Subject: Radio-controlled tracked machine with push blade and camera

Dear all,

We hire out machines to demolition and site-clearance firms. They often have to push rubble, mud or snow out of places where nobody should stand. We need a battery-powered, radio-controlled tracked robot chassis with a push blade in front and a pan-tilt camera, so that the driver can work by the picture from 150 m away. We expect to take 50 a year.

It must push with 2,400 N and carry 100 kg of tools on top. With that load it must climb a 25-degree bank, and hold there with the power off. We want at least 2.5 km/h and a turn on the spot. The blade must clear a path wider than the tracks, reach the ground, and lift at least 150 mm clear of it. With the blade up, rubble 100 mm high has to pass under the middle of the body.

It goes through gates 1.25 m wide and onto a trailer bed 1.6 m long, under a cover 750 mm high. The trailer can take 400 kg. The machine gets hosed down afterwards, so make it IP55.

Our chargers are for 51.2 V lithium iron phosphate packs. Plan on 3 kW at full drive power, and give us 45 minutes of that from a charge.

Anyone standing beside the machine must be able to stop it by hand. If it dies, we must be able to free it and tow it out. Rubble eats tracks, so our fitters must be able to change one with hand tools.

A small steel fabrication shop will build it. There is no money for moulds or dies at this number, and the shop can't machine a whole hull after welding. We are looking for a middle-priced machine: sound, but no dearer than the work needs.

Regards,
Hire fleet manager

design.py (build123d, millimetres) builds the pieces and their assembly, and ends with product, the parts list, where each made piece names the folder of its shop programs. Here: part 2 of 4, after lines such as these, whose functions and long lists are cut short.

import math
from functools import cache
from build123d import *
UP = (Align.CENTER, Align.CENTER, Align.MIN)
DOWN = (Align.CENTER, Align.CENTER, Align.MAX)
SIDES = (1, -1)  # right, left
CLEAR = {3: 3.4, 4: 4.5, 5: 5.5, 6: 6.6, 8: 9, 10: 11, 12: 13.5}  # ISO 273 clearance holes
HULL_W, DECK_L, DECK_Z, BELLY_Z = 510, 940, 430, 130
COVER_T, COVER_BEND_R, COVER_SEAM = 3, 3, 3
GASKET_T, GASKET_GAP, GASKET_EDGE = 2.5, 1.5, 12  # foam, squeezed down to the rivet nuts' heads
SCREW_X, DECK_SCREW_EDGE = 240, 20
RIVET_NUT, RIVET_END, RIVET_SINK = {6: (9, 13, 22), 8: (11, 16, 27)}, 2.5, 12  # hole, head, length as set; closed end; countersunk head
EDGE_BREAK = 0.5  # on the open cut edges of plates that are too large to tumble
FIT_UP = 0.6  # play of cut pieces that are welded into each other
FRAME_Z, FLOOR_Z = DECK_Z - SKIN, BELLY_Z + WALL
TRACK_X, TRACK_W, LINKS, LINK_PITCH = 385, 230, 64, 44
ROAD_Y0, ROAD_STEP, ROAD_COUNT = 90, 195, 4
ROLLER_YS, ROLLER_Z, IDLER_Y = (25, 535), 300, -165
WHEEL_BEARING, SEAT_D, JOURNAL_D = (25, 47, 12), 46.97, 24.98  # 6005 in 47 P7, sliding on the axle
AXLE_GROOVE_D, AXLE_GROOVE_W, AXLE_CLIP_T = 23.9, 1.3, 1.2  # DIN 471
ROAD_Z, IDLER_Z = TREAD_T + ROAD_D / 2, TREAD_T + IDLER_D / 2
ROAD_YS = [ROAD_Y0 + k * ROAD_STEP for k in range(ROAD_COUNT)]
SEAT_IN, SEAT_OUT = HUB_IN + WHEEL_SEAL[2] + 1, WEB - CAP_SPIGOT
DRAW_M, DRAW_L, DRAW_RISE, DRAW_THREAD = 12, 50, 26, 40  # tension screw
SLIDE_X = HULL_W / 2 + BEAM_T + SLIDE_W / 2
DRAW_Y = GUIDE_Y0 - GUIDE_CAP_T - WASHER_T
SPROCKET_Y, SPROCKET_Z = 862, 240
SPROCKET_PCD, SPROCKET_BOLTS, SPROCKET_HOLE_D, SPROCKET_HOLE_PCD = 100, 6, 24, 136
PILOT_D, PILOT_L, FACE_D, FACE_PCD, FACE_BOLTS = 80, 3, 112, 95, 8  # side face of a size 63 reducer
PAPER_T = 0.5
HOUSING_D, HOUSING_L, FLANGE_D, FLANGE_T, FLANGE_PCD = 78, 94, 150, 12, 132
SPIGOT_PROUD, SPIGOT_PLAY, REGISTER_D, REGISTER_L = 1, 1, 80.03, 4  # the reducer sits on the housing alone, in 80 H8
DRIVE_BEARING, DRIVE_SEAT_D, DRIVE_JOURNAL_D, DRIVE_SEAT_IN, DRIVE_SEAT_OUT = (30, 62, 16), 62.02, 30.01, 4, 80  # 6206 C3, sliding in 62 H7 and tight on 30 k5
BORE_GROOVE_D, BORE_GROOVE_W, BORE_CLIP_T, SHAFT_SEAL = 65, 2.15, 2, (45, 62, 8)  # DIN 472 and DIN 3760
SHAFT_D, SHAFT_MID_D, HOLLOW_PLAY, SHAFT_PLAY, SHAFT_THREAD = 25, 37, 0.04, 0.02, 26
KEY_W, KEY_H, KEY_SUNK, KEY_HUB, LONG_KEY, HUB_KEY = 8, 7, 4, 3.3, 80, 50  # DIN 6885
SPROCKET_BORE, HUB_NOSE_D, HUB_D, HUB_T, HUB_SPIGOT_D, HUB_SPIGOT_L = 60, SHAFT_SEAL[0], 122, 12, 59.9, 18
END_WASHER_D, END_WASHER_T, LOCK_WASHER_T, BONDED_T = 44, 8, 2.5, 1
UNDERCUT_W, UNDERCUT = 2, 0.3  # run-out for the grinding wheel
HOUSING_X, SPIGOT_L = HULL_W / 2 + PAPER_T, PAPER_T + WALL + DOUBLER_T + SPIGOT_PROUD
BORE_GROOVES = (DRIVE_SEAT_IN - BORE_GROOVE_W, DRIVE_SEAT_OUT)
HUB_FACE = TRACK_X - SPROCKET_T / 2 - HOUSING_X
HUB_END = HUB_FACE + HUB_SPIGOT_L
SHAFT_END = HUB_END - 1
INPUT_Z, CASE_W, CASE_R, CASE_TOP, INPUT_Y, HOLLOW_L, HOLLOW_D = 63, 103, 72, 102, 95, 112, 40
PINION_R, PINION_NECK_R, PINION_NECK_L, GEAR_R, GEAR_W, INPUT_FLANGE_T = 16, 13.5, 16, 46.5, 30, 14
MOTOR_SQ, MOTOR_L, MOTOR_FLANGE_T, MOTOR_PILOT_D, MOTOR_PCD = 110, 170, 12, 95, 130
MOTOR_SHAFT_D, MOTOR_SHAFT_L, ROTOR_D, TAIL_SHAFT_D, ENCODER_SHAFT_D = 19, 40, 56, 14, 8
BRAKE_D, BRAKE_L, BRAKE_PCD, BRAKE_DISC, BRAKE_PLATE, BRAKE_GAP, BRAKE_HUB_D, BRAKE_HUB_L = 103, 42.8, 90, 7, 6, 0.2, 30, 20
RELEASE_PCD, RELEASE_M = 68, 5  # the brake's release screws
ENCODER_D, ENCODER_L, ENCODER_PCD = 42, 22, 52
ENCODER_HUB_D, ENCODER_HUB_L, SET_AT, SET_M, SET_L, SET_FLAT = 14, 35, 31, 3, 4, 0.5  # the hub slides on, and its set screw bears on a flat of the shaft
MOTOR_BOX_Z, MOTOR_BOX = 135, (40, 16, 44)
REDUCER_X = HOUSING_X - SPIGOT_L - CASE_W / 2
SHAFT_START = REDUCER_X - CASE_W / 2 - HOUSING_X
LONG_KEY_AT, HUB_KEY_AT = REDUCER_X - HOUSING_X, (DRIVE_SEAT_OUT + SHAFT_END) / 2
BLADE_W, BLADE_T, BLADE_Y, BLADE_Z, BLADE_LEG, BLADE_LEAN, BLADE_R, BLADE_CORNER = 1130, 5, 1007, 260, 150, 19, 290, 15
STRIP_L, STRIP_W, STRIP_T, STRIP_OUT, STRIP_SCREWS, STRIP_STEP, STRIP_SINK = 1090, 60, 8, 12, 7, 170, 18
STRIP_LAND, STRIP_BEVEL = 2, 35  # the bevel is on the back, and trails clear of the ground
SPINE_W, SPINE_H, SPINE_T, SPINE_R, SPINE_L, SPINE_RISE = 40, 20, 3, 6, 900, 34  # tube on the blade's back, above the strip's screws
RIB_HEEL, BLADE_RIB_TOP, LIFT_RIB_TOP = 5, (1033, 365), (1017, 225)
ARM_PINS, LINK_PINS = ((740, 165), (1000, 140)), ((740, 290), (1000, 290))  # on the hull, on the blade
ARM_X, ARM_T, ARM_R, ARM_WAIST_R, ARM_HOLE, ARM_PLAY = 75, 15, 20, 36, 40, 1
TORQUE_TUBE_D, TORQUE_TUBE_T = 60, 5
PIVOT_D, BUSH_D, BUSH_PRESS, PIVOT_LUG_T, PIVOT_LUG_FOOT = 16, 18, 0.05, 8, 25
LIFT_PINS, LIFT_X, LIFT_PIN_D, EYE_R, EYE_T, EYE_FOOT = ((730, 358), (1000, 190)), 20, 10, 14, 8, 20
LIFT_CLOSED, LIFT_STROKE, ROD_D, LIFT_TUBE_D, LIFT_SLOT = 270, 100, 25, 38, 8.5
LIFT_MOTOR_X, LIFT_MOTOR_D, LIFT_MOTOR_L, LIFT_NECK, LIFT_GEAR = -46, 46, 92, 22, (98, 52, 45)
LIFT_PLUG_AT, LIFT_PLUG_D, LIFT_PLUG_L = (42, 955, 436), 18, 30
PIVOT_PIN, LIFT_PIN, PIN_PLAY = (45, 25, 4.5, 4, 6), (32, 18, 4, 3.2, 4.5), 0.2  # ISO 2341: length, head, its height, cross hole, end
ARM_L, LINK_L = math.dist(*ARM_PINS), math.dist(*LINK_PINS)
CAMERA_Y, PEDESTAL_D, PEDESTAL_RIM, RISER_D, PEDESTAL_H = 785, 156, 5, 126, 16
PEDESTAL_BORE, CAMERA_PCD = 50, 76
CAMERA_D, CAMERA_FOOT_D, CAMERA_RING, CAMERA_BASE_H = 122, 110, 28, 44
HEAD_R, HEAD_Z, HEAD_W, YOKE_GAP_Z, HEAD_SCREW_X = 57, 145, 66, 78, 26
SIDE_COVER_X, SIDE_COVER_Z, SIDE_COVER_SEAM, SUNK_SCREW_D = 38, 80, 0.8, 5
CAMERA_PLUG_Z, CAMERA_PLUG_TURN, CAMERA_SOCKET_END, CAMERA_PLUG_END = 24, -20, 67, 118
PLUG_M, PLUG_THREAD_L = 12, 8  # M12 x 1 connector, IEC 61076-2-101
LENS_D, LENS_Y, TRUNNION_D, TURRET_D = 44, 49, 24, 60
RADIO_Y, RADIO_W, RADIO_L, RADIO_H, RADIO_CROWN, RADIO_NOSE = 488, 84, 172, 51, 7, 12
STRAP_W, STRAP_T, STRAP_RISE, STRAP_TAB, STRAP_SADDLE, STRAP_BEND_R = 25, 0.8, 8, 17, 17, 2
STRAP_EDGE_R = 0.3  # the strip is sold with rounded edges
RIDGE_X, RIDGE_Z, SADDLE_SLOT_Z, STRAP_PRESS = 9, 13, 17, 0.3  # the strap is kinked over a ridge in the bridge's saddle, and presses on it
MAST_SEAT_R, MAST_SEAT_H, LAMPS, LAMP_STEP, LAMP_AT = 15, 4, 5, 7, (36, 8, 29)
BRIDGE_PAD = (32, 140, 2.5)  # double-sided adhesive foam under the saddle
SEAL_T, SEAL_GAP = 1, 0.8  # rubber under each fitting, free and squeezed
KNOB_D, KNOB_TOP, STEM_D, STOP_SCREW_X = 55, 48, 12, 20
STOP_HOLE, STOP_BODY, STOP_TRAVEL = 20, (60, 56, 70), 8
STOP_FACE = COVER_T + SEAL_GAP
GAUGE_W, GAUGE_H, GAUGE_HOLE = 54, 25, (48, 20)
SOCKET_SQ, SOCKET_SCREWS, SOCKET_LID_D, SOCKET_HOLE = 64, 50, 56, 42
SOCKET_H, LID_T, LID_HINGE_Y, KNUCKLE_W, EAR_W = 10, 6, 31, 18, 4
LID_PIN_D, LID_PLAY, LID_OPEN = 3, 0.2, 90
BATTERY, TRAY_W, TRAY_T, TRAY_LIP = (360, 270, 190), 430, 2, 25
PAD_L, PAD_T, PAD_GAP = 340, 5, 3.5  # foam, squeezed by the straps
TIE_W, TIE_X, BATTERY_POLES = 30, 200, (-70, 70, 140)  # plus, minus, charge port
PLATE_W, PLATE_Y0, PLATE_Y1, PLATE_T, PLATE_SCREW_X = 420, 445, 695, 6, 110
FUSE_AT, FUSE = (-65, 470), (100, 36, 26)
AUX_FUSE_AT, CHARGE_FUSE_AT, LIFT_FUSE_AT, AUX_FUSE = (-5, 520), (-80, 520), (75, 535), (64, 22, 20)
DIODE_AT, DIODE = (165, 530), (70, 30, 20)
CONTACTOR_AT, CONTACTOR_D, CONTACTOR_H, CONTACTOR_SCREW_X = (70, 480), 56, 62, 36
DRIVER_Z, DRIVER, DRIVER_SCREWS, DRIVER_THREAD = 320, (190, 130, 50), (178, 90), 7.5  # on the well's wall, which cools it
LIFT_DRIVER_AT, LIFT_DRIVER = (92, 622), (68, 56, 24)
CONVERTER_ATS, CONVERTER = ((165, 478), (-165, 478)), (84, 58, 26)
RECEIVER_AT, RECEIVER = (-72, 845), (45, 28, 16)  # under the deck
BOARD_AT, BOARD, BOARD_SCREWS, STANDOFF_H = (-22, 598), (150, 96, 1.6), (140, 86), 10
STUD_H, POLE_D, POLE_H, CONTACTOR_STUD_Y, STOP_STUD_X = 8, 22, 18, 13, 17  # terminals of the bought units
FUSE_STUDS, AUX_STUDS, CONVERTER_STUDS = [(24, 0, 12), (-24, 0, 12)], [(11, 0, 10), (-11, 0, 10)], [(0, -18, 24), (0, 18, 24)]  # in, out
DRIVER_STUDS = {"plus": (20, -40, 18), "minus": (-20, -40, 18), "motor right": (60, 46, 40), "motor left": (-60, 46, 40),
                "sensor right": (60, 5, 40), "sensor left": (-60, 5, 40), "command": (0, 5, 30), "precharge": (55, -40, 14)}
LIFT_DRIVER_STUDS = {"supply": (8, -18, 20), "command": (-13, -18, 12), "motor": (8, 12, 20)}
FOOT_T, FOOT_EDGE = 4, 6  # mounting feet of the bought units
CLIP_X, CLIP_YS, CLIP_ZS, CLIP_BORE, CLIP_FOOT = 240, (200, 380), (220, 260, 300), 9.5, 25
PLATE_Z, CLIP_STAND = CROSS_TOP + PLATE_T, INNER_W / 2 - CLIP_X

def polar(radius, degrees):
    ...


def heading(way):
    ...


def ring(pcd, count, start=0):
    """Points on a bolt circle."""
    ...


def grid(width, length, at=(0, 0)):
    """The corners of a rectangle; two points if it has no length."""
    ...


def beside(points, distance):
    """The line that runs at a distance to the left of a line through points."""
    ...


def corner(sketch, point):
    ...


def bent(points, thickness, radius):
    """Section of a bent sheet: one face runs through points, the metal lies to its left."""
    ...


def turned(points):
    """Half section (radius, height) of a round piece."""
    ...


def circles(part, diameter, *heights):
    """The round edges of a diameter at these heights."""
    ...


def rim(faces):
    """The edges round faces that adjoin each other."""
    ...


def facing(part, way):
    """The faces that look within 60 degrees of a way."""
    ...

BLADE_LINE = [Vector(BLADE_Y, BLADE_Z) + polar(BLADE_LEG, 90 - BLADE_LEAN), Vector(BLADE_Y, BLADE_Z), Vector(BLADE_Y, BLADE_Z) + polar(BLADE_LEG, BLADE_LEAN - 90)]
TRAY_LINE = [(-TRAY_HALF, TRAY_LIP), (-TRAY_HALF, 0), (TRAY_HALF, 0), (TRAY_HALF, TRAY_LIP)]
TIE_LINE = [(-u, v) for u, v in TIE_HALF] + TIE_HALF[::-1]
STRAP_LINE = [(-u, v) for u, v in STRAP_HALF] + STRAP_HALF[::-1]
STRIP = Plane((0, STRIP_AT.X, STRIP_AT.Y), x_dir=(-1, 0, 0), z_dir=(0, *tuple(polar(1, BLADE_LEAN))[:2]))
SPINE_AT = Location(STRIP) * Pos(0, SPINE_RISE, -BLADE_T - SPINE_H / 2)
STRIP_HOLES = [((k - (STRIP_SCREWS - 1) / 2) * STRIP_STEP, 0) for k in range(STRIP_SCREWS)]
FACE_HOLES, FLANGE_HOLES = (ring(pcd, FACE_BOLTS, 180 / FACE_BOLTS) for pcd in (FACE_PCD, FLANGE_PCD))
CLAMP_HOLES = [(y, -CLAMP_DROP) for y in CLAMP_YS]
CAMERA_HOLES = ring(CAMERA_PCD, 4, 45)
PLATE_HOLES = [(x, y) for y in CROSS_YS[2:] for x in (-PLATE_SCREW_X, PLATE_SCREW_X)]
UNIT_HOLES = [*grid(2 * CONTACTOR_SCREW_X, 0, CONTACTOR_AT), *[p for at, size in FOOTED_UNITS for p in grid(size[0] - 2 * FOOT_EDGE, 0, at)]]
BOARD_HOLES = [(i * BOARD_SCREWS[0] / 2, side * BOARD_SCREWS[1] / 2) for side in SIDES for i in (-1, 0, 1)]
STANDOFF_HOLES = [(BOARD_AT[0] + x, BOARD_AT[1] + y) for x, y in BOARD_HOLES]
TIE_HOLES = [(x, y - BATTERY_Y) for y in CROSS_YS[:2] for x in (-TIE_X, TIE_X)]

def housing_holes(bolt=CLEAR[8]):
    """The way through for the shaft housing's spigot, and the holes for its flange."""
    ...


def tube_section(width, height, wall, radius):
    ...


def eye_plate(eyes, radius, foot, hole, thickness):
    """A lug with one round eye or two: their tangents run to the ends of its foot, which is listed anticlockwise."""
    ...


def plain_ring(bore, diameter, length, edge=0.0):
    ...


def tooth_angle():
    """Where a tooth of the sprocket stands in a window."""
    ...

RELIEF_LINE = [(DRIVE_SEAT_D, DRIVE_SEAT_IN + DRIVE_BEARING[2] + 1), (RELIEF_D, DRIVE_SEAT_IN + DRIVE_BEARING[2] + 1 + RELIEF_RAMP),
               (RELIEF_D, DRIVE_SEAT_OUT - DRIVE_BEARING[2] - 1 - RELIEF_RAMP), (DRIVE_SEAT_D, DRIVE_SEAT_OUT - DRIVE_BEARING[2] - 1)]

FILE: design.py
def make_shaft_housing():
    """Reaches through the wall and carries the reducer, whose face and register run true with the bearing seats."""
    with BuildPart() as housing:
        Cylinder(HOUSING_D / 2, HOUSING_L, align=UP)
        Cylinder(FLANGE_D / 2, FLANGE_T, align=UP)
        Cylinder(FACE_D / 2, SPIGOT_L, align=DOWN)
        Hole(DRIVE_SEAT_D / 2)
        with Locations((0, 0, -SPIGOT_L)):
            Cylinder(REGISTER_D / 2, REGISTER_L, align=UP, mode=Mode.SUBTRACT)
        revolve(turned([(d / 2, z) for d, z in ((0, RELIEF_LINE[0][1]), *RELIEF_LINE, (0, RELIEF_LINE[-1][1]))]), Axis.Z, mode=Mode.SUBTRACT)
        with Locations(*[(0, 0, z) for z in BORE_GROOVES]):
            Cylinder(BORE_GROOVE_D / 2, BORE_GROOVE_W, align=UP, mode=Mode.SUBTRACT)
        chamfer(circles(housing, DRIVE_SEAT_D, HOUSING_L) + circles(housing, HOUSING_D, HOUSING_L)
                + circles(housing, FLANGE_D, FLANGE_T) + circles(housing, FACE_D, -SPIGOT_L), 1)
        chamfer(circles(housing, REGISTER_D, -SPIGOT_L), 0.5)
        with Locations(*FACE_HOLES, *FLANGE_HOLES):
            Hole(CLEAR[8] / 2)
    return housing.part


def make_housing_gasket():
    with BuildPart() as paper:
        with BuildSketch():
            Circle(FLANGE_D / 2)
            add(housing_holes(), mode=Mode.SUBTRACT)
        extrude(amount=PAPER_T)
    return paper.part


def key_seat(shaft, at, length, width=KEY_W, sunk=KEY_SUNK, height=KEY_H):
    """A round-ended key as it lies along z in the +x side of a shaft."""
    with BuildPart() as key:
        with BuildSketch(Plane((shaft / 2 - sunk, 0, at), x_dir=(0, 0, 1), z_dir=(1, 0, 0))):
            SlotOverall(length, width)
        extrude(amount=height)
    return key.part


def keyed_bore(bore, width, depth):
    with BuildSketch() as hole:
        Circle(bore / 2)
        Rectangle(bore / 2 + depth, width, align=(Align.MIN, Align.CENTER))
    return hole.sketch


SHAFT_STEPS = [  # diameter, from, to: reducer seat, bearing seat, shoulder, bearing seat, hub seat
    (SHAFT_D - HOLLOW_PLAY, SHAFT_START, DRIVE_SEAT_IN - 2),
    (DRIVE_JOURNAL_D, DRIVE_SEAT_IN - 2, DRIVE_SEAT_IN + DRIVE_BEARING[2]),
    (SHAFT_MID_D, DRIVE_SEAT_IN + DRIVE_BEARING[2], DRIVE_SEAT_OUT - DRIVE_BEARING[2]),
    (DRIVE_JOURNAL_D, DRIVE_SEAT_OUT - DRIVE_BEARING[2], DRIVE_SEAT_OUT),
    (DRIVE_BEARING[0] - SHAFT_PLAY, DRIVE_SEAT_OUT, SHAFT_END)]
SHAFT_UNDERCUTS = [(SHAFT_D, SHAFT_STEPS[0][2] - UNDERCUT_W), (DRIVE_BEARING[0], SHAFT_STEPS[1][2] - UNDERCUT_W), (DRIVE_BEARING[0], SHAFT_STEPS[3][1])]


def make_drive_shaft():
    with BuildPart() as shaft:
        for diameter, start, end in SHAFT_STEPS:
            with Locations((0, 0, start)):
                Cylinder(diameter / 2, end - start, align=UP)
        chamfer(circles(shaft, SHAFT_STEPS[0][0], SHAFT_START) + circles(shaft, *SHAFT_STEPS[1][:2]) + circles(shaft, SHAFT_STEPS[4][0], SHAFT_END), 1)
        for diameter, start in SHAFT_UNDERCUTS:
            with Locations((0, 0, start)):
                add(plain_ring(diameter - 2 * UNDERCUT, diameter + 1, UNDERCUT_W), mode=Mode.SUBTRACT)
        add(key_seat(SHAFT_D, LONG_KEY_AT, LONG_KEY), mode=Mode.SUBTRACT)
        add(key_seat(DRIVE_BEARING[0], HUB_KEY_AT, HUB_KEY), mode=Mode.SUBTRACT)
        with Locations((0, 0, SHAFT_END)):
            Hole(10 / 2, SHAFT_THREAD)
    return shaft.part


def make_sprocket_hub():
    with BuildPart() as hub:
        with Locations((0, 0, HUB_FACE)):
            Cylinder(HUB_NOSE_D / 2, HUB_FACE - DRIVE_SEAT_OUT, align=DOWN)
            Cylinder(HUB_D / 2, HUB_T, align=DOWN)
            Cylinder(HUB_SPIGOT_D / 2, HUB_SPIGOT_L, align=UP)
        Hole(DRIVE_BEARING[0] / 2)
        chamfer(circles(hub, HUB_NOSE_D, DRIVE_SEAT_OUT) + circles(hub, HUB_SPIGOT_D, HUB_END) + circles(hub, HUB_D, HUB_FACE, HUB_FACE - HUB_T)
                + circles(hub, DRIVE_BEARING[0], DRIVE_SEAT_OUT), 1)
        extrude(keyed_bore(DRIVE_BEARING[0], KEY_W, KEY_HUB), HUB_END, mode=Mode.SUBTRACT)
        with Locations(*ring(SPROCKET_PCD, SPROCKET_BOLTS)):
            Hole(10 / 2)
    return hub.part


def make_end_washer():
    return plain_ring(CLEAR[10], END_WASHER_D, END_WASHER_T)


# The input's axis, in the reducer: origin on the input flange, z toward the motor, y up
INPUT = Plane((0, -INPUT_Y, INPUT_Z), x_dir=(1, 0, 0), z_dir=(0, -1, 0))
MOTOR_HOLES, BRAKE_HOLES, ENCODER_HOLES = ring(MOTOR_PCD, 4, 45), ring(BRAKE_PCD, 3, 90), ring(ENCODER_PCD, 2)
ENCODER_SET = Plane((0, 0, SET_AT), x_dir=(1, 0, 0), z_dir=(0, 1, 0))  # the set screw's axis, in the encoder
PINION_LINE = [(0, -MOTOR_SHAFT_L - 2), (0, 10 - INPUT_Y - CASE_R), (12, 10 - INPUT_Y - CASE_R), (12, -INPUT_Y - 30), (PINION_R, -INPUT_Y - 30),
             (PINION_R, -PINION_NECK_L), (PINION_NECK_R, -PINION_NECK_L), (PINION_NECK_R, -5), (MOTOR_SHAFT_D / 2, -5), (MOTOR_SHAFT_D / 2, -MOTOR_SHAFT_L - 2)]


def make_reducer_case():
    with BuildPart() as case:
        with BuildSketch(Plane.YZ):
            with Locations((0, (CASE_TOP - CASE_R) / 2)):
                RectangleRounded(2 * CASE_R, CASE_R + CASE_TOP, 22)
        extrude(amount=CASE_W / 2 - 9, both=True)
        with BuildSketch(Plane.XY.offset(CASE_TOP)):
            with GridLocations(12, 0, 6, 1):
                Rectangle(6, 2 * CASE_R)  # cooling fins
        extrude(amount=-8, mode=Mode.SUBTRACT)
        Cylinder(FACE_D / 2, CASE_W, rotation=(0, 90, 0))
        Cylinder(PILOT_D / 2, CASE_W + 2 * PILOT_L, rotation=(0, 90, 0))
        with Locations(INPUT):
            Cylinder(36, INPUT_Y - CASE_R + 20, align=DOWN)
        with BuildSketch(INPUT):
            RectangleRounded(MOTOR_SQ, MOTOR_SQ, 8)
            with Locations(*MOTOR_HOLES):
                Circle(8 / 2, mode=Mode.SUBTRACT)
        extrude(amount=-INPUT_FLANGE_T)
        with Locations(INPUT):
            Cylinder(MOTOR_PILOT_D / 2 + 0.02, 4, align=DOWN, mode=Mode.SUBTRACT)
            Cylinder(PINION_NECK_R + 0.05, PINION_NECK_L, align=DOWN, mode=Mode.SUBTRACT)
            with Locations((0, 0, 0.1 - PINION_NECK_L)):
                Cylinder(PINION_R + 0.05, INPUT_Y + 30.2 - PINION_NECK_L, align=DOWN, mode=Mode.SUBTRACT)
            Cylinder(12.05, INPUT_Y + CASE_R - 9.9, align=DOWN, mode=Mode.SUBTRACT)
        Cylinder(GEAR_R + 6, GEAR_W + 0.2, rotation=(0, 90, 0), mode=Mode.SUBTRACT)
        Cylinder(HOLLOW_D / 2 + 0.05, HOLLOW_L, rotation=(0, 90, 0), mode=Mode.SUBTRACT)
        for face in (Plane.YZ.offset(CASE_W / 2), Plane.ZY.offset(CASE_W / 2)):
            with Locations(face):
                with Locations(*FACE_HOLES):
                    Hole(8 / 2, 18)
    return case.part


def make_reducer_wheel():
    with BuildPart() as wheel:
        Cylinder(HOLLOW_D / 2, HOLLOW_L)
        Cylinder(GEAR_R, GEAR_W)
        extrude(keyed_bore(SHAFT_D, KEY_W, KEY_HUB), HOLLOW_L, both=True, mode=Mode.SUBTRACT)
    return wheel.part


def make_reducer_pinion():
    """The input; the teeth and the shaft between the two stages are left out."""
    with BuildPart() as pinion:
        revolve(turned(PINION_LINE), Axis.Z)
        extrude(keyed_bore(MOTOR_SHAFT_D, 6, 2.8), -MOTOR_SHAFT_L - 2, mode=Mode.SUBTRACT)
    return pinion.part


def make_motor_stator():
    with BuildPart() as motor:
        with BuildSketch():
            RectangleRounded(MOTOR_SQ, MOTOR_SQ, 8)
            with Locations(*MOTOR_HOLES):
                Circle(CLEAR[8] / 2, mode=Mode.SUBTRACT)
        extrude(amount=MOTOR_FLANGE_T)
        with BuildSketch():
            Rectangle(MOTOR_SQ, MOTOR_SQ)
            Rectangle(MOTOR_SQ + 2, MOTOR_SQ + 2, rotation=45, mode=Mode.INTERSECT)
        extrude(amount=MOTOR_L)
        Cylinder(MOTOR_PILOT_D / 2, 3, align=DOWN)
        with Locations((0, (MOTOR_SQ + MOTOR_BOX[1]) / 2, MOTOR_BOX_Z)):
            Box(*MOTOR_BOX)  # lead box
        with Locations((0, 0, MOTOR_L / 2)):
            Cylinder(ROTOR_D / 2 + 0.6, MOTOR_L - 49.8, mode=Mode.SUBTRACT)
        Hole(MOTOR_SHAFT_D / 2 + 0.55)
        with Locations(*[(x, y, MOTOR_L) for x, y in BRAKE_HOLES]):
            Hole(5 / 2, 12)
    return motor.part


def make_motor_rotor():
    stub, end = ENCODER_SHAFT_D - SHAFT_PLAY, MOTOR_L + BRAKE_L + ENCODER_HUB_L
    with BuildPart() as rotor:
        Cylinder(MOTOR_SHAFT_D / 2, MOTOR_SHAFT_L, align=DOWN)
        Cylinder(MOTOR_SHAFT_D / 2 + 0.5, MOTOR_L, align=UP)
        Cylinder(TAIL_SHAFT_D / 2, MOTOR_L + BRAKE_L - 10, align=UP)
        Cylinder(stub / 2, end, align=UP)
        chamfer(circles(rotor, stub, end), 0.8)
        with Locations((0, ENCODER_SHAFT_D - SET_FLAT, end)):
            Box(ENCODER_SHAFT_D, ENCODER_SHAFT_D, ENCODER_HUB_L - ENCODER_L, align=DOWN, mode=Mode.SUBTRACT)  # flat for the encoder's set screw
        with Locations((0, 0, MOTOR_L / 2)):
            Cylinder(ROTOR_D / 2, MOTOR_L - 50)
        add(key_seat(MOTOR_SHAFT_D, -MOTOR_SHAFT_L / 2 - 2, 28, 6, 3.5, 6))  # sold with both keys fitted
        add(key_seat(TAIL_SHAFT_D, MOTOR_L + BRAKE_HUB_L / 2 + 1, 16, 5, 3, 5))
    return rotor.part


def make_brake_body():
    low = BRAKE_DISC + BRAKE_PLATE + BRAKE_GAP
    with BuildPart() as brake:
        with Locations((0, 0, low)):
            Cylinder(BRAKE_D / 2, BRAKE_L - low, align=UP)
        chamfer(circles(brake, BRAKE_D, BRAKE_L), 1)
        with Locations((0, 0, BRAKE_DISC)):
            Cylinder(BRAKE_D / 2 - 0.5, BRAKE_PLATE, align=UP)  # armature plate
        with Locations(*BRAKE_HOLES):
            Cylinder(4.5, low, align=UP)
            Hole(5.3 / 2)
        Hole(BRAKE_HUB_D / 2 + 0.5)
        with Locations(*[(x, y, BRAKE_L) for x, y in ENCODER_HOLES]):
            Hole(3 / 2, 8)
        with Locations(*[(x, y, BRAKE_L) for x, y in ring(RELEASE_PCD, 2, 45)]):  # turned in, they free the disc of a dead machine
            add(make_cap_screw(RELEASE_M, 2 * RELEASE_M))
    return brake.part


def make_brake_disc():
    with BuildPart() as disc:
        Cylinder(BRAKE_PCD / 2 - 5.5, BRAKE_DISC, align=UP)
        Cylinder(BRAKE_HUB_D / 2, BRAKE_HUB_L, align=UP)
        extrude(keyed_bore(TAIL_SHAFT_D, 5, 2.3), BRAKE_HUB_L, mode=Mode.SUBTRACT)
    return disc.part


def make_encoder_case():
    with BuildPart() as case:
        Cylinder(ENCODER_D / 2, ENCODER_L, align=UP)
        with BuildSketch():
            SlotOverall(ENCODER_PCD + 10, 12)
            with Locations(*ENCODER_HOLES):
                Circle(CLEAR[3] / 2, mode=Mode.SUBTRACT)
        extrude(amount=2)
        Hole(ENCODER_HUB_D / 2 + 0.05)
        with Locations((0, 0, ENCODER_L / 2)):
            Cylinder(17, 1.2, mode=Mode.SUBTRACT)
    return case.part


def make_encoder_disc():
    """Its hub stands out behind the case, where a key reaches the set screw."""
    with BuildPart() as disc:
        Cylinder(ENCODER_HUB_D / 2, ENCODER_HUB_L, align=UP)
        with Locations((0, 0, ENCODER_L / 2)):
            Cylinder(16, 1)
        Hole(ENCODER_SHAFT_D / 2)
        chamfer(circles(disc, ENCODER_SHAFT_D, 0), 0.5)
        with Locations(ENCODER_SET):
            Cylinder(SET_M / 2, ENCODER_HUB_D, align=UP, mode=Mode.SUBTRACT)
    return disc.part


# ---- Blade ----

def make_blade():
    with BuildPart() as blade:
        extrude(Plane.YZ * bent(BLADE_LINE, BLADE_T, BLADE_R), BLADE_W / 2, both=True)
        fillet([e for e in blade.edges() if abs(e.length - BLADE_T) < 0.01], BLADE_CORNER)
        with Locations(STRIP):
            with Locations(*STRIP_HOLES):
                Hole(CLEAR[8] / 2, BLADE_T)
    return blade.part


def strip_outline():
    with BuildSketch() as outline:
        RectangleRounded(STRIP_L, STRIP_W, 4)
    return outline.sketch


def make_wear_strip():
    with BuildPart() as strip:
        extrude(strip_outline(), STRIP_T)
        chamfer(rim(facing(strip, (0, 0, 1))), EDGE_BREAK)
        with BuildSketch(Plane.YZ):
            edge = Vector(-STRIP_W / 2, STRIP_T - STRIP_LAND)
            Polygon(edge, edge - Vector(0, STRIP_W / 2), edge + polar(STRIP_W / 2, -STRIP_BEVEL), align=None)
        extrude(amount=STRIP_L, both=True, mode=Mode.SUBTRACT)
        with Locations(*[(x, y, STRIP_T) for x, y in STRIP_HOLES]):
            CounterSinkHole(CLEAR[8] / 2, STRIP_SINK / 2, counter_sink_angle=90)
    return strip.part


def make_blade_tube():
    with BuildPart() as tube:
        extrude(Plane.YZ * tube_section(SPINE_W, SPINE_H, SPINE_T, SPINE_R), SPINE_L / 2, both=True)
    return tube.part


def blade_front():
    """The tube's seat and all that lies in front of the blade's back, seen from the side."""
    with BuildSketch() as room:
        add(bent(BLADE_LINE, BLADE_R / 2, BLADE_R / 2 + BLADE_T))
        with Locations((SPINE_AT.position.Y, SPINE_AT.position.Z)):
            with Locations(polar(SPINE_H / 2, BLADE_LEAN)):
                RectangleRounded(2 * SPINE_H, SPINE_W + FIT_UP, SPINE_R - 1, rotation=BLADE_LEAN)
    return room.sketch


def back_rib(eyes, radius, heel, top, hole, thickness):
    """A rib on the blade's back, from the corners of its heel up to (y, z) = top."""
    with BuildPart() as rib:
        add(eye_plate(eyes, radius, [*heel, (heel[-1].X, top[1]), top], hole + PIN_PLAY, thickness))
        extrude(blade_front(), thickness, dir=(0, 0, 1), mode=Mode.SUBTRACT)
    return rib.part


def make_blade_rib():
    return back_rib([ARM_PINS[1], LINK_PINS[1]], ARM_R, [BLADE_LINE[2] + polar(RIB_HEEL, 90 + BLADE_LEAN)], BLADE_RIB_TOP, PIVOT_D, PIVOT_LUG_T)


def make_lift_rib():
    """Its heel stands on the tube's back."""
    heel = [(SPINE_AT * Pos(0, SPINE_R - SPINE_W / 2, z)).position for z in (-SPINE_H / 2 - RIB_HEEL, SPINE_H / 2)]
    return back_rib(LIFT_PINS[1:], EYE_R, [Vector(p.Y, p.Z) for p in heel], LIFT_RIB_TOP, LIFT_PIN_D, EYE_T)


def push_arm_blank():
    """Deepest in the middle, where the torque tube joins it to its twin."""
    slope = math.degrees(math.acos((ARM_WAIST_R - ARM_R) / (ARM_L / 2)))
    with BuildPart() as arm:
        with BuildSketch():
            with BuildLine():
                arcs = [arc for turn in (0, 180) for arc in (CenterArc(polar(ARM_L / 2, turn), ARM_R, turn - slope, 2 * slope),
                                                             CenterArc((0, 0), ARM_WAIST_R, turn + slope, 180 - 2 * slope))]
                for arc, after in zip(arcs, arcs[1:] + arcs[:1]):
                    Line(arc @ 1, after @ 0)
            make_face()
            Circle(ARM_HOLE / 2, mode=Mode.SUBTRACT)
            with Locations(*grid(ARM_L, 0)):
                Circle(BUSH_D / 2, mode=Mode.SUBTRACT)
        extrude(amount=ARM_T, dir=(0, 0, 1))
    return arm.part


def make_push_arm():
    with BuildPart() as arm:
        add(push_arm_blank())
        chamfer(rim(facing(arm, (0, 0, 1))) + rim(facing(arm, (0, 0, -1))), EDGE_BREAK)
    return arm.part


def make_torque_tube():
    with BuildPart() as tube:
        with BuildSketch(Plane.YZ):
            Circle(TORQUE_TUBE_D / 2)
            Circle(TORQUE_TUBE_D / 2 - TORQUE_TUBE_T, mode=Mode.SUBTRACT)
        extrude(amount=ARM_X - ARM_T / 2, both=True)
    return tube.part


def make_top_link():
    with BuildPart() as link:
        with BuildSketch():
            SlotCenterToCenter(LINK_L, 2 * ARM_R)
            with Locations(*grid(LINK_L, 0)):
                Circle(BUSH_D / 2, mode=Mode.SUBTRACT)
        extrude(amount=ARM_T)
    return link.part


def fork_end(part, z):
    """The slot and pin hole in an end of the actuator."""
    with BuildPart() as fork:
        add(part)
        with Locations((0, 0, z)):
            Box(LIFT_SLOT, 2 * ROD_D, 2 * EYE_R + 8, mode=Mode.SUBTRACT)
            Cylinder((LIFT_PIN_D + PIN_PLAY) / 2, 2 * ROD_D, rotation=(0, 90, 0), mode=Mode.SUBTRACT)
    return fork.part


def make_actuator_housing():
    top, gear, end = -LIFT_NECK, LIFT_GEAR[2], 28 - LIFT_CLOSED
    with BuildPart() as housing:
        with BuildSketch(Plane.XY.offset(top)):
            with Locations((LIFT_MOTOR_X / 2, 0)):
                SlotOverall(*LIFT_GEAR[:2])
        extrude(amount=-gear)
        fillet(housing.faces().filter_by(Plane.XY).edges(), 2.5)
        Box(ROD_D, ROD_D, -top, align=DOWN)
        Cylinder(ROD_D / 2, ROD_D, rotation=(0, 90, 0))
        with Locations((0, 0, end)):
            Cylinder(LIFT_TUBE_D / 2, top - gear - end, align=UP)
            Cylinder(LIFT_TUBE_D / 2 + 1.5, 14, align=UP)  # end cap with the wiper
            Cylinder(ROD_D / 2 + 0.05, top - gear - end, align=UP, mode=Mode.SUBTRACT)
        with Locations((LIFT_MOTOR_X, 0, top - gear)):
            Cylinder(LIFT_MOTOR_D / 2, LIFT_MOTOR_L, align=DOWN)
    return fork_end(housing.part, 0)


def make_actuator_rod():
    with BuildPart() as rod:
        with Locations((0, 0, -LIFT_CLOSED - ROD_D / 2)):
            Cylinder(ROD_D / 2, LIFT_CLOSED + ROD_D / 2 - 67, align=UP)
        chamfer(rod.faces().sort_by(Axis.Z)[0].edges(), 1)
    return fork_end(rod.part, -LIFT_CLOSED)


def make_actuator_plug():
    """Both halves of the connector in the actuator's lead, on a holder that sticks to the nose."""
    back, drop = DECK_L - LIFT_PLUG_AT[1], LIFT_PLUG_AT[2] - FRAME_Z
    with BuildPart() as plug:
        Cylinder(LIFT_PLUG_D / 2, LIFT_PLUG_L, rotation=(0, 90, 0))
        fillet(plug.edges().filter_by(GeomType.CIRCLE), 4)
        with BuildSketch(Plane.YZ):
            Polygon((0, 0), (back, -drop), (back, -drop - CLIP_FOOT), align=None)
        extrude(amount=3, both=True)
        with Locations((0, back, -drop)):
            Box(CLIP_FOOT, 2, CLIP_FOOT, align=(Align.CENTER, Align.MIN, Align.MAX))
    return plug.part


# ---- Camera and video bridge ----

def make_camera_pedestal():
    with BuildPart() as pedestal:
        Cylinder(PEDESTAL_D / 2, PEDESTAL_RIM, align=UP)
        Cylinder(RISER_D / 2, PEDESTAL_H, align=UP)
        chamfer(circles(pedestal, PEDESTAL_D, PEDESTAL_RIM) + circles(pedestal, RISER_D, PEDESTAL_H), 2)
        Hole(PEDESTAL_BORE / 2)
        with Locations(*CAMERA_HOLES):
            Hole(CLEAR[5] / 2)
    return pedestal.part


CAMERA_PLUG = Plane((0, 0, CAMERA_PLUG_Z), x_dir=(0, 0, 1), z_dir=polar(1, CAMERA_PLUG_TURN - 90))


def make_camera_base():
    with BuildPart() as base:
        Cylinder(CAMERA_D / 2 - 2, 4, align=UP)
        with BuildSketch():
            Circle(CAMERA_FOOT_D / 2)
            RegularPolygon(CAMERA_FOOT_D / 2 - 4, 6, major_radius=False, rotation=CAMERA_PLUG_TURN, mode=Mode.INTERSECT)
        extrude(amount=CAMERA_RING)
        with Locations((0, 0, CAMERA_RING)):
            Cylinder(CAMERA_D / 2, CAMERA_BASE_H - CAMERA_RING, align=UP)
        fillet(circles(base, CAMERA_D, CAMERA_RING, CAMERA_BASE_H), 3)
        with Locations(*[(x, y, 4) for x, y in ring(CAMERA_FOOT_D - 1, 6, CAMERA_PLUG_TURN + 30)]):
            Cylinder(4, 4, align=UP)  # heads of the foot's screws
        with Locations(CAMERA_PLUG):
            Cylinder(11, CAMERA_SOCKET_END, align=UP)
            Cylinder(12.5, CAMERA_FOOT_D / 2, align=UP)
            with Locations((0, 0, CAMERA_SOCKET_END)):
                Hole(PLUG_M / 2, PLUG_THREAD_L + 2)
        with Locations((0, 0, CAMERA_BASE_H)):
            Hole(TURRET_D / 2 + 0.05, 20)
        with Locations(*CAMERA_HOLES):
            Cylinder(5 / 2, 14, align=UP, mode=Mode.SUBTRACT)
    return base.part


def make_camera_plug():
    start = CAMERA_SOCKET_END
    with BuildPart() as plug:
        revolve(turned([(0, start), (10, start), (10, start + 10), (8, start + 12), (7, start + 30), (4, CAMERA_PLUG_END), (0, CAMERA_PLUG_END)]), Axis.Z)
        with Locations((0, 0, start)):
            Cylinder(PLUG_M / 2, PLUG_THREAD_L, align=DOWN)
    return plug.part


def head_slice(play):
    """The ball head with its trunnions, about the tilt axis."""
    with BuildPart() as head:
        Sphere(HEAD_R + play, rotation=(0, 90, 0))
        Box(HEAD_W + 2 * play, 3 * HEAD_R, 3 * HEAD_R, mode=Mode.INTERSECT)
        Cylinder(TRUNNION_D / 2 + play / 15, HEAD_W + 20 + play / 5, rotation=(0, 90, 0))
    return head.part


def side_cover_seams():
    floor = HEAD_R - SIDE_COVER_SEAM
    with BuildPart() as seams:
        with BuildSketch(Plane.XZ):
            add(bent([(SIDE_COVER_X, HEAD_Z + HEAD_R), (SIDE_COVER_X, SIDE_COVER_Z + 1), (CAMERA_D / 2, SIDE_COVER_Z + 1)], SIDE_COVER_SEAM, 3))
            mirror(about=Plane.YZ)
        extrude(amount=CAMERA_D, both=True)
        with BuildSketch(Plane.XZ):
            with Locations((0, HEAD_Z / 2)):
                SlotCenterToCenter(HEAD_Z, 2 * floor, rotation=90)
            split(bisect_by=Plane.YZ)
        revolve(axis=Axis.Z, mode=Mode.SUBTRACT)
    return seams.part


def make_camera_yoke():
    low, foot = CAMERA_BASE_H + 0.5, CAMERA_D / 2 - 2
    with BuildPart() as yoke:
        with BuildSketch(Plane.XZ):
            with BuildLine():
                Polyline((0, HEAD_Z + HEAD_R), (0, CAMERA_BASE_H - 20), (TURRET_D / 2, CAMERA_BASE_H - 20), (TURRET_D / 2, low), (foot, low),
                         (HEAD_R, SIDE_COVER_Z), (HEAD_R, HEAD_Z))
                RadiusArc((HEAD_R, HEAD_Z), (0, HEAD_Z + HEAD_R), -HEAD_R)
            make_face()
        revolve(axis=Axis.Z)
        with BuildSketch(Plane.XZ):
            with Locations((0, YOKE_GAP_Z + HEAD_Z)):
                SlotOverall(2 * HEAD_Z, HEAD_W + 2, rotation=90)
        extrude(amount=CAMERA_D, both=True, mode=Mode.SUBTRACT)
        with Locations((0, 0, HEAD_Z)):
            add(head_slice(0.8), mode=Mode.SUBTRACT)
        add(side_cover_seams(), mode=Mode.SUBTRACT)
        with Locations(*[Plane((0, 0, z), z_dir=polar(1, a)).offset(HEAD_R - 3) for z in (HEAD_Z - 4, SIDE_COVER_Z + 18) for a in (-26, 26, 154, 206)]):
            Cylinder(SUNK_SCREW_D / 2, 6, align=UP, mode=Mode.SUBTRACT)  # sunk screws of the side covers
    return yoke.part


def make_camera_head():
    with BuildPart() as head:
        add(head_slice(0))
        with Locations(Plane.ZX.offset(LENS_Y)):
            Cylinder(HEAD_R, HEAD_R, align=UP, mode=Mode.SUBTRACT)
            Hole(LENS_D / 2, 3)
        with Locations(*grid(2 * HEAD_SCREW_X, 0)):
            with Locations((0, 0, math.sqrt(HEAD_R**2 - HEAD_SCREW_X**2) - 3)):
                Cylinder(SUNK_SCREW_D / 2, 6, align=UP, mode=Mode.SUBTRACT)  # sunk screws of the shell
    return head.part


def make_camera_window():
    with BuildPart() as glass:
        with Locations(Plane.ZX.offset(LENS_Y - 3)):
            Cylinder(LENS_D / 2, 2, align=UP)
    return glass.part


def radio_plan(inset, end):
    half, length = RADIO_W / 2 - inset, RADIO_L / 2 - end
    with BuildSketch() as plan:
        with BuildLine():
            Polyline((half, length - RADIO_NOSE / 2), (half, -length), (-half, -length), (-half, length - RADIO_NOSE / 2))
            SagittaArc((-half, length - RADIO_NOSE / 2), (half, length - RADIO_NOSE / 2), RADIO_NOSE * half / RADIO_W * 2)
        make_face()
        fillet(plan.vertices(), 3)
    return plan.sketch


def make_video_bridge():
    tiers = [((BRIDGE_PAD[2], 25, 6), (20, 18, 3)), ((20, 7, 3), (33, 3, 2)), ((33, 2, 1), (RADIO_H, -1, -1))]  # saddle, tray, lid: height and insets
    with BuildPart() as radio:
        for tier in tiers:
            loft([Pos(0, 0, z) * radio_plan(inset, end) for z, inset, end in tier], ruled=True)
        crown = (RADIO_W**2 / 4 + RADIO_CROWN**2) / (2 * RADIO_CROWN)
        with Locations((0, 0, RADIO_H - 0.2 - crown)):
            Cylinder(crown, 2 * RADIO_L, rotation=(90, 0, 0), mode=Mode.INTERSECT)
        with Locations((0, 0, BRIDGE_PAD[2] + MAST_SEAT_H - MAST_SEAT_R)):
            Cylinder(MAST_SEAT_R, 2 * RADIO_L, rotation=(90, 0, 0), mode=Mode.SUBTRACT)  # the saddle is hollowed for a mast
        with Locations(Plane(LAMP_AT, x_dir=(0, 1, 0), z_dir=(1, 0, 0))):
            with GridLocations(LAMP_STEP, 0, LAMPS, 1):
                Cylinder(1.5, 6, align=UP, mode=Mode.SUBTRACT)  # status lamps
        with BuildSketch(Plane.XZ.offset(RADIO_Y - DECK_L / 2)) as slot:
            Polygon(*beside(STRAP_LINE, STRAP_PRESS), (HULL_W / 2, SADDLE_SLOT_Z), (-HULL_W / 2, SADDLE_SLOT_Z), align=None)
            fillet([corner(slot, (side * RIDGE_X, RIDGE_Z)) for side in SIDES], STRAP_BEND_R + STRAP_PRESS)
        extrude(amount=STRAP_W / 2 + 0.2, both=True, mode=Mode.SUBTRACT)
    return radio.part


def make_bridge_pad():
    with BuildPart() as pad:
        with BuildSketch():
            RectangleRounded(*BRIDGE_PAD[:2], 5)
        extrude(amount=BRIDGE_PAD[2])
    return pad.part


def make_radio_strap():
    with BuildPart() as strap:
        extrude(Plane.XZ * bent(STRAP_LINE, STRAP_T, STRAP_BEND_R), STRAP_W / 2, both=True)
        fillet([e for e in strap.faces().filter_by(Plane.XZ).edges() if abs(e.center().X) < HULL_W / 2 - 1], STRAP_EDGE_R)
        with Locations(*grid(2 * SCREW_X, 0)):
            Hole(CLEAR[8] / 2)
    return strap.part


# ---- Battery and electrics ----

def make_battery_tray():
    with BuildPart() as tray:
        extrude(Plane.YZ * bent(TRAY_LINE, TRAY_T, TRAY_T), TRAY_W / 2, both=True)
        with Locations(*TIE_HOLES):
            Hole(CLEAR[6] / 2)
    return tray.part


def make_battery_pad():
    with BuildPart() as pad:
        with BuildSketch():
            RectangleRounded(PAD_L, TIE_W, 5)
        extrude(amount=PAD_T)
    return pad.part


def make_battery_strap():
    with BuildPart() as strap:
        extrude(Plane.XZ * bent(TIE_LINE, TRAY_T, TRAY_T), TIE_W / 2, both=True)
        with Locations(*grid(2 * TIE_X, 0)):
            Hole(CLEAR[6] / 2)
    return strap.part


def make_battery():
    with BuildPart() as battery:
        Box(*BATTERY, align=UP)
        fillet(battery.edges(), 4)
        with Locations(*[(x, 0, BATTERY[2]) for x in BATTERY_POLES]):
            Cylinder(POLE_D / 2, POLE_H, align=UP)
    return battery.part

def make_electrical_plate():
    with BuildPart() as plate:
        with BuildSketch():
            with Locations((0, (PLATE_Y0 + PLATE_Y1) / 2)):
                RectangleRounded(PLATE_W, PLATE_Y1 - PLATE_Y0, 8)
            for diameter, holes in ((CLEAR[6], PLATE_HOLES), (4, UNIT_HOLES), (3, STANDOFF_HOLES)):
                with Locations(*holes):
                    Circle(diameter / 2, mode=Mode.SUBTRACT)
        extrude(amount=PLATE_T)
    return plate.part


def make_control_board():
    with BuildPart() as board:
        with BuildSketch():
            Rectangle(*BOARD[:2])
            with Locations(*BOARD_HOLES):
                Circle(3.2 / 2, mode=Mode.SUBTRACT)
        extrude(amount=BOARD[2])
    return board.part


def footed_box(size, holes=None, studs=()):
    """A bought unit with a mounting foot at each end, and terminals on top."""
    with BuildPart() as unit:
        Box(size[0] - 4 * FOOT_EDGE, *size[1:], align=UP)
        fillet(unit.edges().filter_by(Axis.Z), 3)
        with BuildSketch():
            RectangleRounded(*size[:2], 3)
            with Locations(*(holes or grid(size[0] - 2 * FOOT_EDGE, 0))):
                Circle(CLEAR[4] / 2, mode=Mode.SUBTRACT)
        extrude(amount=FOOT_T)
        for x, y, width in studs:
            with Locations((x, y, size[2])):
                Box(width, 12, STUD_H, align=UP)
    return unit.part


def make_main_fuse():
    return footed_box(FUSE, studs=FUSE_STUDS)


def make_auxiliary_fuse():
    return footed_box(AUX_FUSE, studs=AUX_STUDS)


def make_charge_diode():
    return footed_box(DIODE, studs=AUX_STUDS)


def make_actuator_driver():
    return footed_box(LIFT_DRIVER, studs=LIFT_DRIVER_STUDS.values())


def make_motor_driver():
    return footed_box(DRIVER, grid(*DRIVER_SCREWS), DRIVER_STUDS.values())


def make_converter():
    return footed_box(CONVERTER, studs=CONVERTER_STUDS)


def make_contactor():
    with BuildPart() as contactor:
        Cylinder(CONTACTOR_D / 2, CONTACTOR_H, align=UP)
        fillet(circles(contactor, CONTACTOR_D, CONTACTOR_H), 3)
        with BuildSketch():
            SlotOverall(2 * (CONTACTOR_SCREW_X + FOOT_EDGE + 2), 24)
            with Locations(*grid(2 * CONTACTOR_SCREW_X, 0)):
                Circle(CLEAR[4] / 2, mode=Mode.SUBTRACT)
        extrude(amount=FOOT_T)
        with Locations(*[(0, side * CONTACTOR_STUD_Y, CONTACTOR_H) for side in SIDES]):
            Cylinder(8, STUD_H, align=UP)
    return contactor.part


def make_receiver():
    with BuildPart() as receiver:
        Box(*RECEIVER, align=UP)
        fillet(receiver.edges().filter_by(Axis.Z), 3)
    return receiver.part


def make_aerial():
    with BuildPart() as aerial:
        Cylinder(5, 50, align=UP)
        fillet(circles(aerial, 10, 50), 4)
        Cylinder(6.35 / 2, 11, align=DOWN)  # SMA bulkhead thread
    return aerial.part


def make_stop_switch():
    with BuildPart() as switch:
        with Locations((0, 0, -STOP_FACE)):
            Box(*STOP_BODY, align=DOWN)
            fillet(switch.edges().filter_by(Axis.Z), 5)
            Cylinder(STOP_HOLE / 2 - 0.3, STOP_FACE + 6, align=UP)
            with Locations(*grid(2 * STOP_SCREW_X, 0)):
                Hole(5 / 2, 12)
        with Locations(*[(side * STOP_STUD_X, 0, -STOP_FACE - STOP_BODY[2]) for side in SIDES]):
            Cylinder(8, STUD_H, align=DOWN)
        with Locations((0, 0, 6)):
            Hole(STEM_D / 2 + 0.05, 36 + STOP_TRAVEL)
    return switch.part


def make_stop_knob():
    with BuildPart() as knob:
        with BuildSketch(Plane.XZ) as section:
            with BuildLine():
                Polyline((0, KNOB_TOP), (0, -30), (STEM_D / 2, -30), (STEM_D / 2, KNOB_TOP - 30), (12, KNOB_TOP - 30),
                         (15, KNOB_TOP - 18), (KNOB_D / 2, KNOB_TOP - 15), (KNOB_D / 2, KNOB_TOP - 4))
                TangentArc((0, KNOB_TOP), (KNOB_D / 2, KNOB_TOP - 4), tangent=(1, 0))
            make_face()
            fillet(section.vertices().group_by(Axis.X)[-1], 4)
        revolve(axis=Axis.Z)
    return knob.part


def make_charge_gauge():
    width, height = (size - 0.5 for size in GAUGE_HOLE)
    with BuildPart() as gauge:
        Box(GAUGE_W, GAUGE_H, 3, align=UP)
        chamfer(gauge.faces().sort_by(Axis.Z)[-1].edges(), 1)
        with BuildSketch():
            RectangleRounded(width, height, 1)
        extrude(amount=-20)
        with BuildSketch(Plane.XZ):  # snap barbs
            Polygon((width / 2, -COVER_T - SEAL_GAP), (width / 2, -11), (width / 2 + 0.9, -COVER_T - SEAL_GAP), align=None)
            mirror(about=Plane.YZ)
        extrude(amount=4, both=True)
        with Locations((0, 0, 3)):
            Box(GAUGE_W - 16, GAUGE_H - 12, 1, align=DOWN, mode=Mode.SUBTRACT)
        add(make_gauge_display(), mode=Mode.SUBTRACT)
    return gauge.part


def make_gauge_display():
    with BuildPart() as display:
        with Locations((0, 0, 1)):
            Box(GAUGE_W - 14, GAUGE_H - 10, 1, align=UP)
    return display.part


LID_HINGE = Pos(0, LID_HINGE_Y, SOCKET_H + LID_T / 2)


def make_charge_socket():
    with BuildPart() as socket:
        with BuildSketch():
            RectangleRounded(SOCKET_SQ, SOCKET_SQ, 6)
            with Locations(*grid(SOCKET_SCREWS, SOCKET_SCREWS)):
                Circle(CLEAR[4] / 2, mode=Mode.SUBTRACT)
        extrude(amount=FOOT_T)
        Cylinder(SOCKET_LID_D / 2 - 3, SOCKET_H, align=UP)
        Cylinder(SOCKET_HOLE / 2 - 0.5, 36, align=DOWN)
        with Locations((0, 0, SOCKET_H)):
            Hole(16, SOCKET_H)
        with Locations(*ring(18, 4)):
            Hole(2, 22)  # the contacts are sleeves, sunk in these holes
        with Locations((0, LID_HINGE_Y + 1, 0)):
            Box(KNUCKLE_W + 2 * EAR_W, 8, SOCKET_H + LID_T, align=UP)  # hinge block, whose back stops the lid
        with Locations(LID_HINGE):
            with Locations((0, -LID_T / 4, 0)):
                Box(KNUCKLE_W + 2 * LID_PLAY, 1.5 * LID_T, 1.5 * LID_T, mode=Mode.SUBTRACT)
            Cylinder((LID_PIN_D + LID_PLAY) / 2, SOCKET_SQ, rotation=(0, 90, 0), mode=Mode.SUBTRACT)
    return socket.part


def panel_seal(width, height, radius, opening, screws=(), thread=0):
    """A fitting's flat gasket, which also grips the shanks of its screws."""
    with BuildPart() as seal:
        with BuildSketch():
            RectangleRounded(width, height, radius)
            add(opening, mode=Mode.SUBTRACT)
            for point in screws:
                with Locations(point):
                    Circle(thread / 2, mode=Mode.SUBTRACT)
        extrude(amount=SEAL_T)
    return seal.part


def make_stop_seal():
    return panel_seal(*STOP_BODY[:2], 5, Circle(STOP_HOLE / 2), grid(2 * STOP_SCREW_X, 0), 5)


def make_gauge_seal():
    return panel_seal(GAUGE_W, GAUGE_H, 1, RectangleRounded(*GAUGE_HOLE, 1))


def make_socket_seal():
    return panel_seal(SOCKET_SQ, SOCKET_SQ, 6, Circle(SOCKET_HOLE / 2), grid(SOCKET_SCREWS, SOCKET_SCREWS), 4)


def make_socket_cap():
    with BuildPart() as cap:
        with Locations((0, 0, SOCKET_H)):
            Cylinder(SOCKET_LID_D / 2, LID_T, align=UP)
            fillet(circles(cap, SOCKET_LID_D, SOCKET_H + LID_T), 2.5)
        with Locations(LID_HINGE):
            Box(KNUCKLE_W, 2 * LID_T, LID_T, align=(Align.CENTER, Align.MAX, Align.CENTER))
            Cylinder(LID_T / 2 - LID_PLAY, KNUCKLE_W, rotation=(0, 90, 0))
            Cylinder(LID_PIN_D / 2, KNUCKLE_W + 2 * EAR_W, rotation=(0, 90, 0))
        with Locations((0, 0, SOCKET_H + LID_T)):
            Hole(15, 1)
    return cap.part


# ---- Standard parts ----

def hexagon(across, height, start=0):
    with BuildPart() as prism:
        with Locations((0, 0, start)):
            Cylinder(0.578 * across, height, align=UP)
        chamfer(prism.edges().filter_by(GeomType.CIRCLE), min(0.07 * across, height / 4))
        with BuildSketch(Plane.XY.offset(start)):
            RegularPolygon(across / 2, 6, major_radius=False)
        extrude(amount=height, mode=Mode.INTERSECT)
    return prism.part


def hex_nut(thread, across, height):
    with BuildPart() as nut:
        add(hexagon(across, height))
        Hole(thread / 2)
    return nut.part


def make_locking_nut(thread):
    across, body, height = {4: (7, 3.2, 5), 8: (13, 6.8, 9.2)}[thread]
    with BuildPart() as nut:
        add(hexagon(across, body))
        with Locations((0, 0, body)):
            Cone(0.47 * across, 0.4 * across, height - body, align=UP)
        Hole(thread / 2)
    return nut.part


def screw(thread, length, head, key=0, floor=0):
    """A screw with this head, and a hexagon socket down to floor."""
    with BuildPart() as part:
        Cylinder(thread / 2, length, align=DOWN)
        chamfer(circles(part, thread, -length), min(0.6, 0.12 * thread))
        add(head)
        if key:
            with BuildSketch(Plane.XY.offset(floor)):
                RegularPolygon(key / 2, 6, major_radius=False)
            extrude(amount=thread, mode=Mode.SUBTRACT)
    return part.part


def make_cap_screw(thread, length):  # ISO 4762
    diameter, key = {3: (5.5, 2.5), 4: (7, 3), 5: (8.5, 4), 6: (10, 5), 8: (13, 6), 10: (16, 8), 12: (18, 10)}[thread]
    with BuildPart() as head:
        Cylinder(diameter / 2, thread, align=UP)
        chamfer(circles(head, diameter, thread), 0.09 * thread)
    return screw(thread, length, head.part, key, 0.45 * thread)


def make_button_screw(thread, length):  # ISO 7380
    diameter, height, key = {4: (7.6, 2.2, 2.5), 5: (9.5, 2.75, 3), 6: (10.5, 3.3, 4)}[thread]
    with BuildPart() as head:
        with BuildSketch(Plane.XZ):
            with BuildLine():
                rim = Polyline((0.65 * key, height), (0, height), (0, 0), (diameter / 2, 0), (diameter / 2, 0.15 * height))
                RadiusArc(rim @ 1, rim @ 0, -0.6 * diameter)
            make_face()
        revolve(axis=Axis.Z)
    return screw(thread, length, head.part, key, 0.35 * height)


def make_strip_screw():  # ISO 10642 M8
    with BuildPart() as head:
        Cone(8 / 2, 17.9 / 2, 4.95, align=DOWN)
    return screw(8, 25, head.part, 5, -3.5)


def make_hex_screw(thread, length):  # ISO 4017
    return screw(thread, length, hexagon(*{12: (18, 7.5)}[thread]))


def make_set_screw():  # ISO 4026 M3
    with BuildPart() as part:
        Cylinder(SET_M / 2, SET_L, align=DOWN)
        chamfer(circles(part, SET_M, -SET_L), 0.12 * SET_M)
        with BuildSketch():
            RegularPolygon(1.5 / 2, 6, major_radius=False)
        extrude(amount=-SET_M / 2, mode=Mode.SUBTRACT)
    return part.part


def make_o_ring(bore, cord):
    with BuildPart() as o_ring:
        Torus((bore + cord) / 2, cord / 2)
    return o_ring.part


def make_rivet_nut(thread, sunk=False):
    """With a closed end; its head lies on z = 0, or is sunk below it."""
    hole, head, length = RIVET_NUT[thread]
    top = 0 if sunk else GASKET_GAP
    with BuildPart() as nut:
        if sunk:
            Cone(hole / 2, RIVET_SINK / 2, (RIVET_SINK - hole) / 2, align=DOWN)
        else:
            Cylinder(head / 2, GASKET_GAP, align=UP)
        with Locations((0, 0, top)):
            Cylinder(hole / 2, length, align=DOWN)
            Hole(thread / 2, length - RIVET_END)
    return nut.part


def make_cable_clip():
    with BuildPart() as clip:
        with BuildSketch():
            RectangleRounded(CLIP_FOOT, CLIP_FOOT, 3)
        extrude(amount=2)
        with BuildSketch(Plane.YZ):
            Rectangle(6, CLIP_STAND, align=(Align.CENTER, Align.MIN))
            with Locations((0, CLIP_STAND)):
                Circle(CLIP_BORE / 2 + 1.5)
                Circle(CLIP_BORE / 2, mode=Mode.SUBTRACT)
                Rectangle(3, CLIP_BORE, align=(Align.CENTER, Align.MIN), mode=Mode.SUBTRACT)
        extrude(amount=5, both=True)
    return clip.part


def make_inner_ring(bore, outside, width):
    with BuildPart() as inner:
        add(plain_ring(bore, bore + 0.32 * (outside - bore), width))
        chamfer(circles(inner, bore, 0, width), 0.6)
        with Locations((0, 0, width / 2)):
            Torus((bore + outside) / 4, 0.15 * (outside - bore) + 0.05, mode=Mode.SUBTRACT)  # raceway
    return inner.part


def make_outer_ring(bore, outside, width):
    """With the balls and both seals."""
    with BuildPart() as outer:
        add(plain_ring(bore + 0.32 * (outside - bore) + 0.1, outside, width))
        with Locations((0, 0, 0), (0, 0, width)):
            Cylinder((outside - 0.3 * (outside - bore)) / 2, 0.6, mode=Mode.SUBTRACT)
        with Locations((0, 0, width / 2)):
            Torus((bore + outside) / 4, 0.15 * (outside - bore))
    return outer.part


def circlip(inside, outside, shift, thickness, lug_r, gap):
    """A ring that thins toward its gap, with two plier lugs."""
    with BuildPart() as clip:
        with BuildSketch():
            with Locations((0, max(shift, 0))):
                Circle(outside / 2)
            with Locations((0, min(shift, 0))):
                Circle(inside / 2, mode=Mode.SUBTRACT)
            with Locations(*[(side * (gap / 2 + 2.2), -lug_r) for side in SIDES]):
                Circle(2.1 if shift > 0 else 3)
                Circle(1, mode=Mode.SUBTRACT)
            Rectangle(gap, outside, align=(Align.CENTER, Align.MAX), mode=Mode.SUBTRACT)
        extrude(amount=thickness)
    return clip.part


def make_axle_circlip():  # DIN 471
    return circlip(AXLE_GROOVE_D, 28.7, 0.6, AXLE_CLIP_T, 13.5, 4.2)


def make_housing_circlip():  # DIN 472
    return circlip(56.2, BORE_GROOVE_D, -1.1, BORE_CLIP_T, 27.5, 8.1)


def make_shaft_seal(shaft, outside, width):  # DIN 3760 AS; its open side, at z = 0, faces the bearings
    r, bore = shaft / 2, outside / 2 + 0.1
    with BuildPart() as seal:
        revolve(turned([(bore, 0.8), (bore, width), (r + 1.8, width), (r, width - 0.4), (r, width - 1), (r + 1.6, width - 2.2), (r, 2.6), (r, 2),
                        (r + 1.8, 0.4), (r + 3, 1.2), (r + 2.6, width - 2.4), (bore - 2.4, width - 2.4), (bore - 2.4, 0), (bore - 0.6, 0)]), Axis.Z)
    return seal.part


def make_clevis_pin(diameter, length, head, height, hole, end):  # ISO 2341 B
    with BuildPart() as pin:
        Cylinder(diameter / 2, length, align=DOWN)
        Cylinder(head / 2, height, align=UP)
        chamfer(circles(pin, diameter, -length) + circles(pin, head, height), diameter / 12)
        with Locations((0, 0, end - length)):
            Cylinder(hole / 2, head, rotation=(0, 90, 0), mode=Mode.SUBTRACT)
    return pin.part


def make_split_pin(pin, hole):  # ISO 1234, along x, its legs opened
    wire = 0.9 * hole
    with BuildPart() as split:
        Cylinder(wire / 2, pin + 2 * wire, rotation=(0, 90, 0))
        with Locations((pin / 2 + 1.2 * wire, 0, 0)):
            Cylinder(wire, wire / 2)
            Hole(wire / 2)
        with Locations(*[Location((-pin / 2 - wire / 2, 0, 0), (0, 0, 180 + side * 60)) for side in SIDES]):
            Box(2 * wire, wire / 2, wire / 2, align=(Align.MIN, Align.CENTER, Align.CENTER))
    return split.part


def make_tube_plug(width, height, wall, radius):
    with BuildPart() as plug:
        with BuildSketch():
            RectangleRounded(width, height, radius)
        extrude(amount=4)
        fillet(plug.faces().sort_by(Axis.Z)[-1].edges(), 2)
        extrude(tube_section(width - 2 * wall, height - 2 * wall, 2, radius - wall), -12)
    return plug.part


def make_gland(thread, across, height, cables):
    with BuildPart() as gland:
        Cylinder(0.47 * across, height, align=UP)
        fillet(circles(gland, 0.94 * across, height), 0.2 * across)
        add(hexagon(across, 5))
        add(hexagon(across, 0.35 * height, 6))
        Cylinder(thread / 2, 10, align=DOWN)
        for x, diameter in cables:
            with Locations((x, 0)):
                Hole(diameter / 2)
    return gland.part


def make_standoff():
    with BuildPart() as standoff:
        add(hexagon(5.5, STANDOFF_H))
        Cylinder(3 / 2, 6, align=DOWN)
        with Locations((0, 0, STANDOFF_H)):
            Hole(3 / 2, 7)
    return standoff.part


# ---- Places ----

def outward(side, x, y, z, turn=0):
    """On an axis across the robot: z points outward, x forward and then up by turn."""
    return Plane((side * x, y, z), x_dir=(0, *tuple(polar(1, turn))[:2]), z_dir=(side, 0, 0)).location


def upright(x, thickness=0, y=0, z=0):
    """For a plate drawn as seen from the right, its middle at x."""
    return Plane((x - thickness / 2, y, z), x_dir=(0, 1, 0), z_dir=(1, 0, 0)).location


def spanning(pins, x, thickness=0):
    """For a link drawn about its middle, which runs from one (y, z) to another."""
    first, last = (Vector(p) for p in pins)
    return upright(x, thickness) * Pos((first + last) / 2) * Rot(0, 0, heading(last - first))


def forward(x, y, z):
    """z points forward and y up."""
    return Plane((x, y, z), x_dir=(-1, 0, 0), z_dir=(0, 1, 0)).location


def on(place, points, z=0):
    return [Location(place) * Pos(x, y, z) for x, y in points]


def copies(name, *numbers):
    return [f"{name}-{n}" for n in numbers]


def batch(name, count, index=0):
    """The copies of a piece that belong to the index-th of several like units."""
    return copies(name, *range(index * count + 1, (index + 1) * count + 1))


if __name__ == "__main__":
    WHEELS = [*[("Road wheel", k * ROAD_COUNT + j + 1, side, y, ROAD_Z) for k, side in enumerate(SIDES) for j, y in enumerate(ROAD_YS)],
              *[("Carrier roller", 2 * k + j + 1, side, y, ROLLER_Z) for k, side in enumerate(SIDES) for j, y in enumerate(ROLLER_YS)],
              *[("Idler", k + 1, side, IDLER_Y, IDLER_Z) for k, side in enumerate(SIDES)]]
    hubs = [outward(side, TRACK_X, y, z) for _, _, side, y, z in WHEELS]
    seats = [hub * Pos(0, 0, z) for hub in hubs for z in (SEAT_IN, SEAT_OUT - WHEEL_BEARING[2])]
    housings = [outward(side, HOUSING_X, SPROCKET_Y, SPROCKET_Z) for side in SIDES]
    face_holes, flange_holes = ([place for housing in housings for place in on(housing, holes, FLANGE_T)] for holes in (FACE_HOLES, FLANGE_HOLES))
    shafts = [outward(side, HOUSING_X, SPROCKET_Y, SPROCKET_Z, tooth_angle()) for side in SIDES]
    drive_seats = [shaft * Pos(0, 0, z) for shaft in shafts for z in (DRIVE_SEAT_IN, DRIVE_SEAT_OUT - DRIVE_BEARING[2])]
    reducers = [Pos(side * REDUCER_X, SPROCKET_Y, SPROCKET_Z) for side in SIDES]
    motors = [reducer * INPUT.location for reducer in reducers]
    brakes = [motor * Pos(0, 0, MOTOR_L) for motor in motors]
    encoders = [brake * Pos(0, 0, BRAKE_L) for brake in brakes]
    clamps = [outward(-side, -HULL_W / 2, IDLER_Y + y, IDLER_Z + z) for side in SIDES for y, z in CLAMP_HOLES]
    draws = [forward(side * SLIDE_X, DRAW_Y, IDLER_Z + DRAW_RISE) * Rot(180, 0, 0) for side in SIDES]
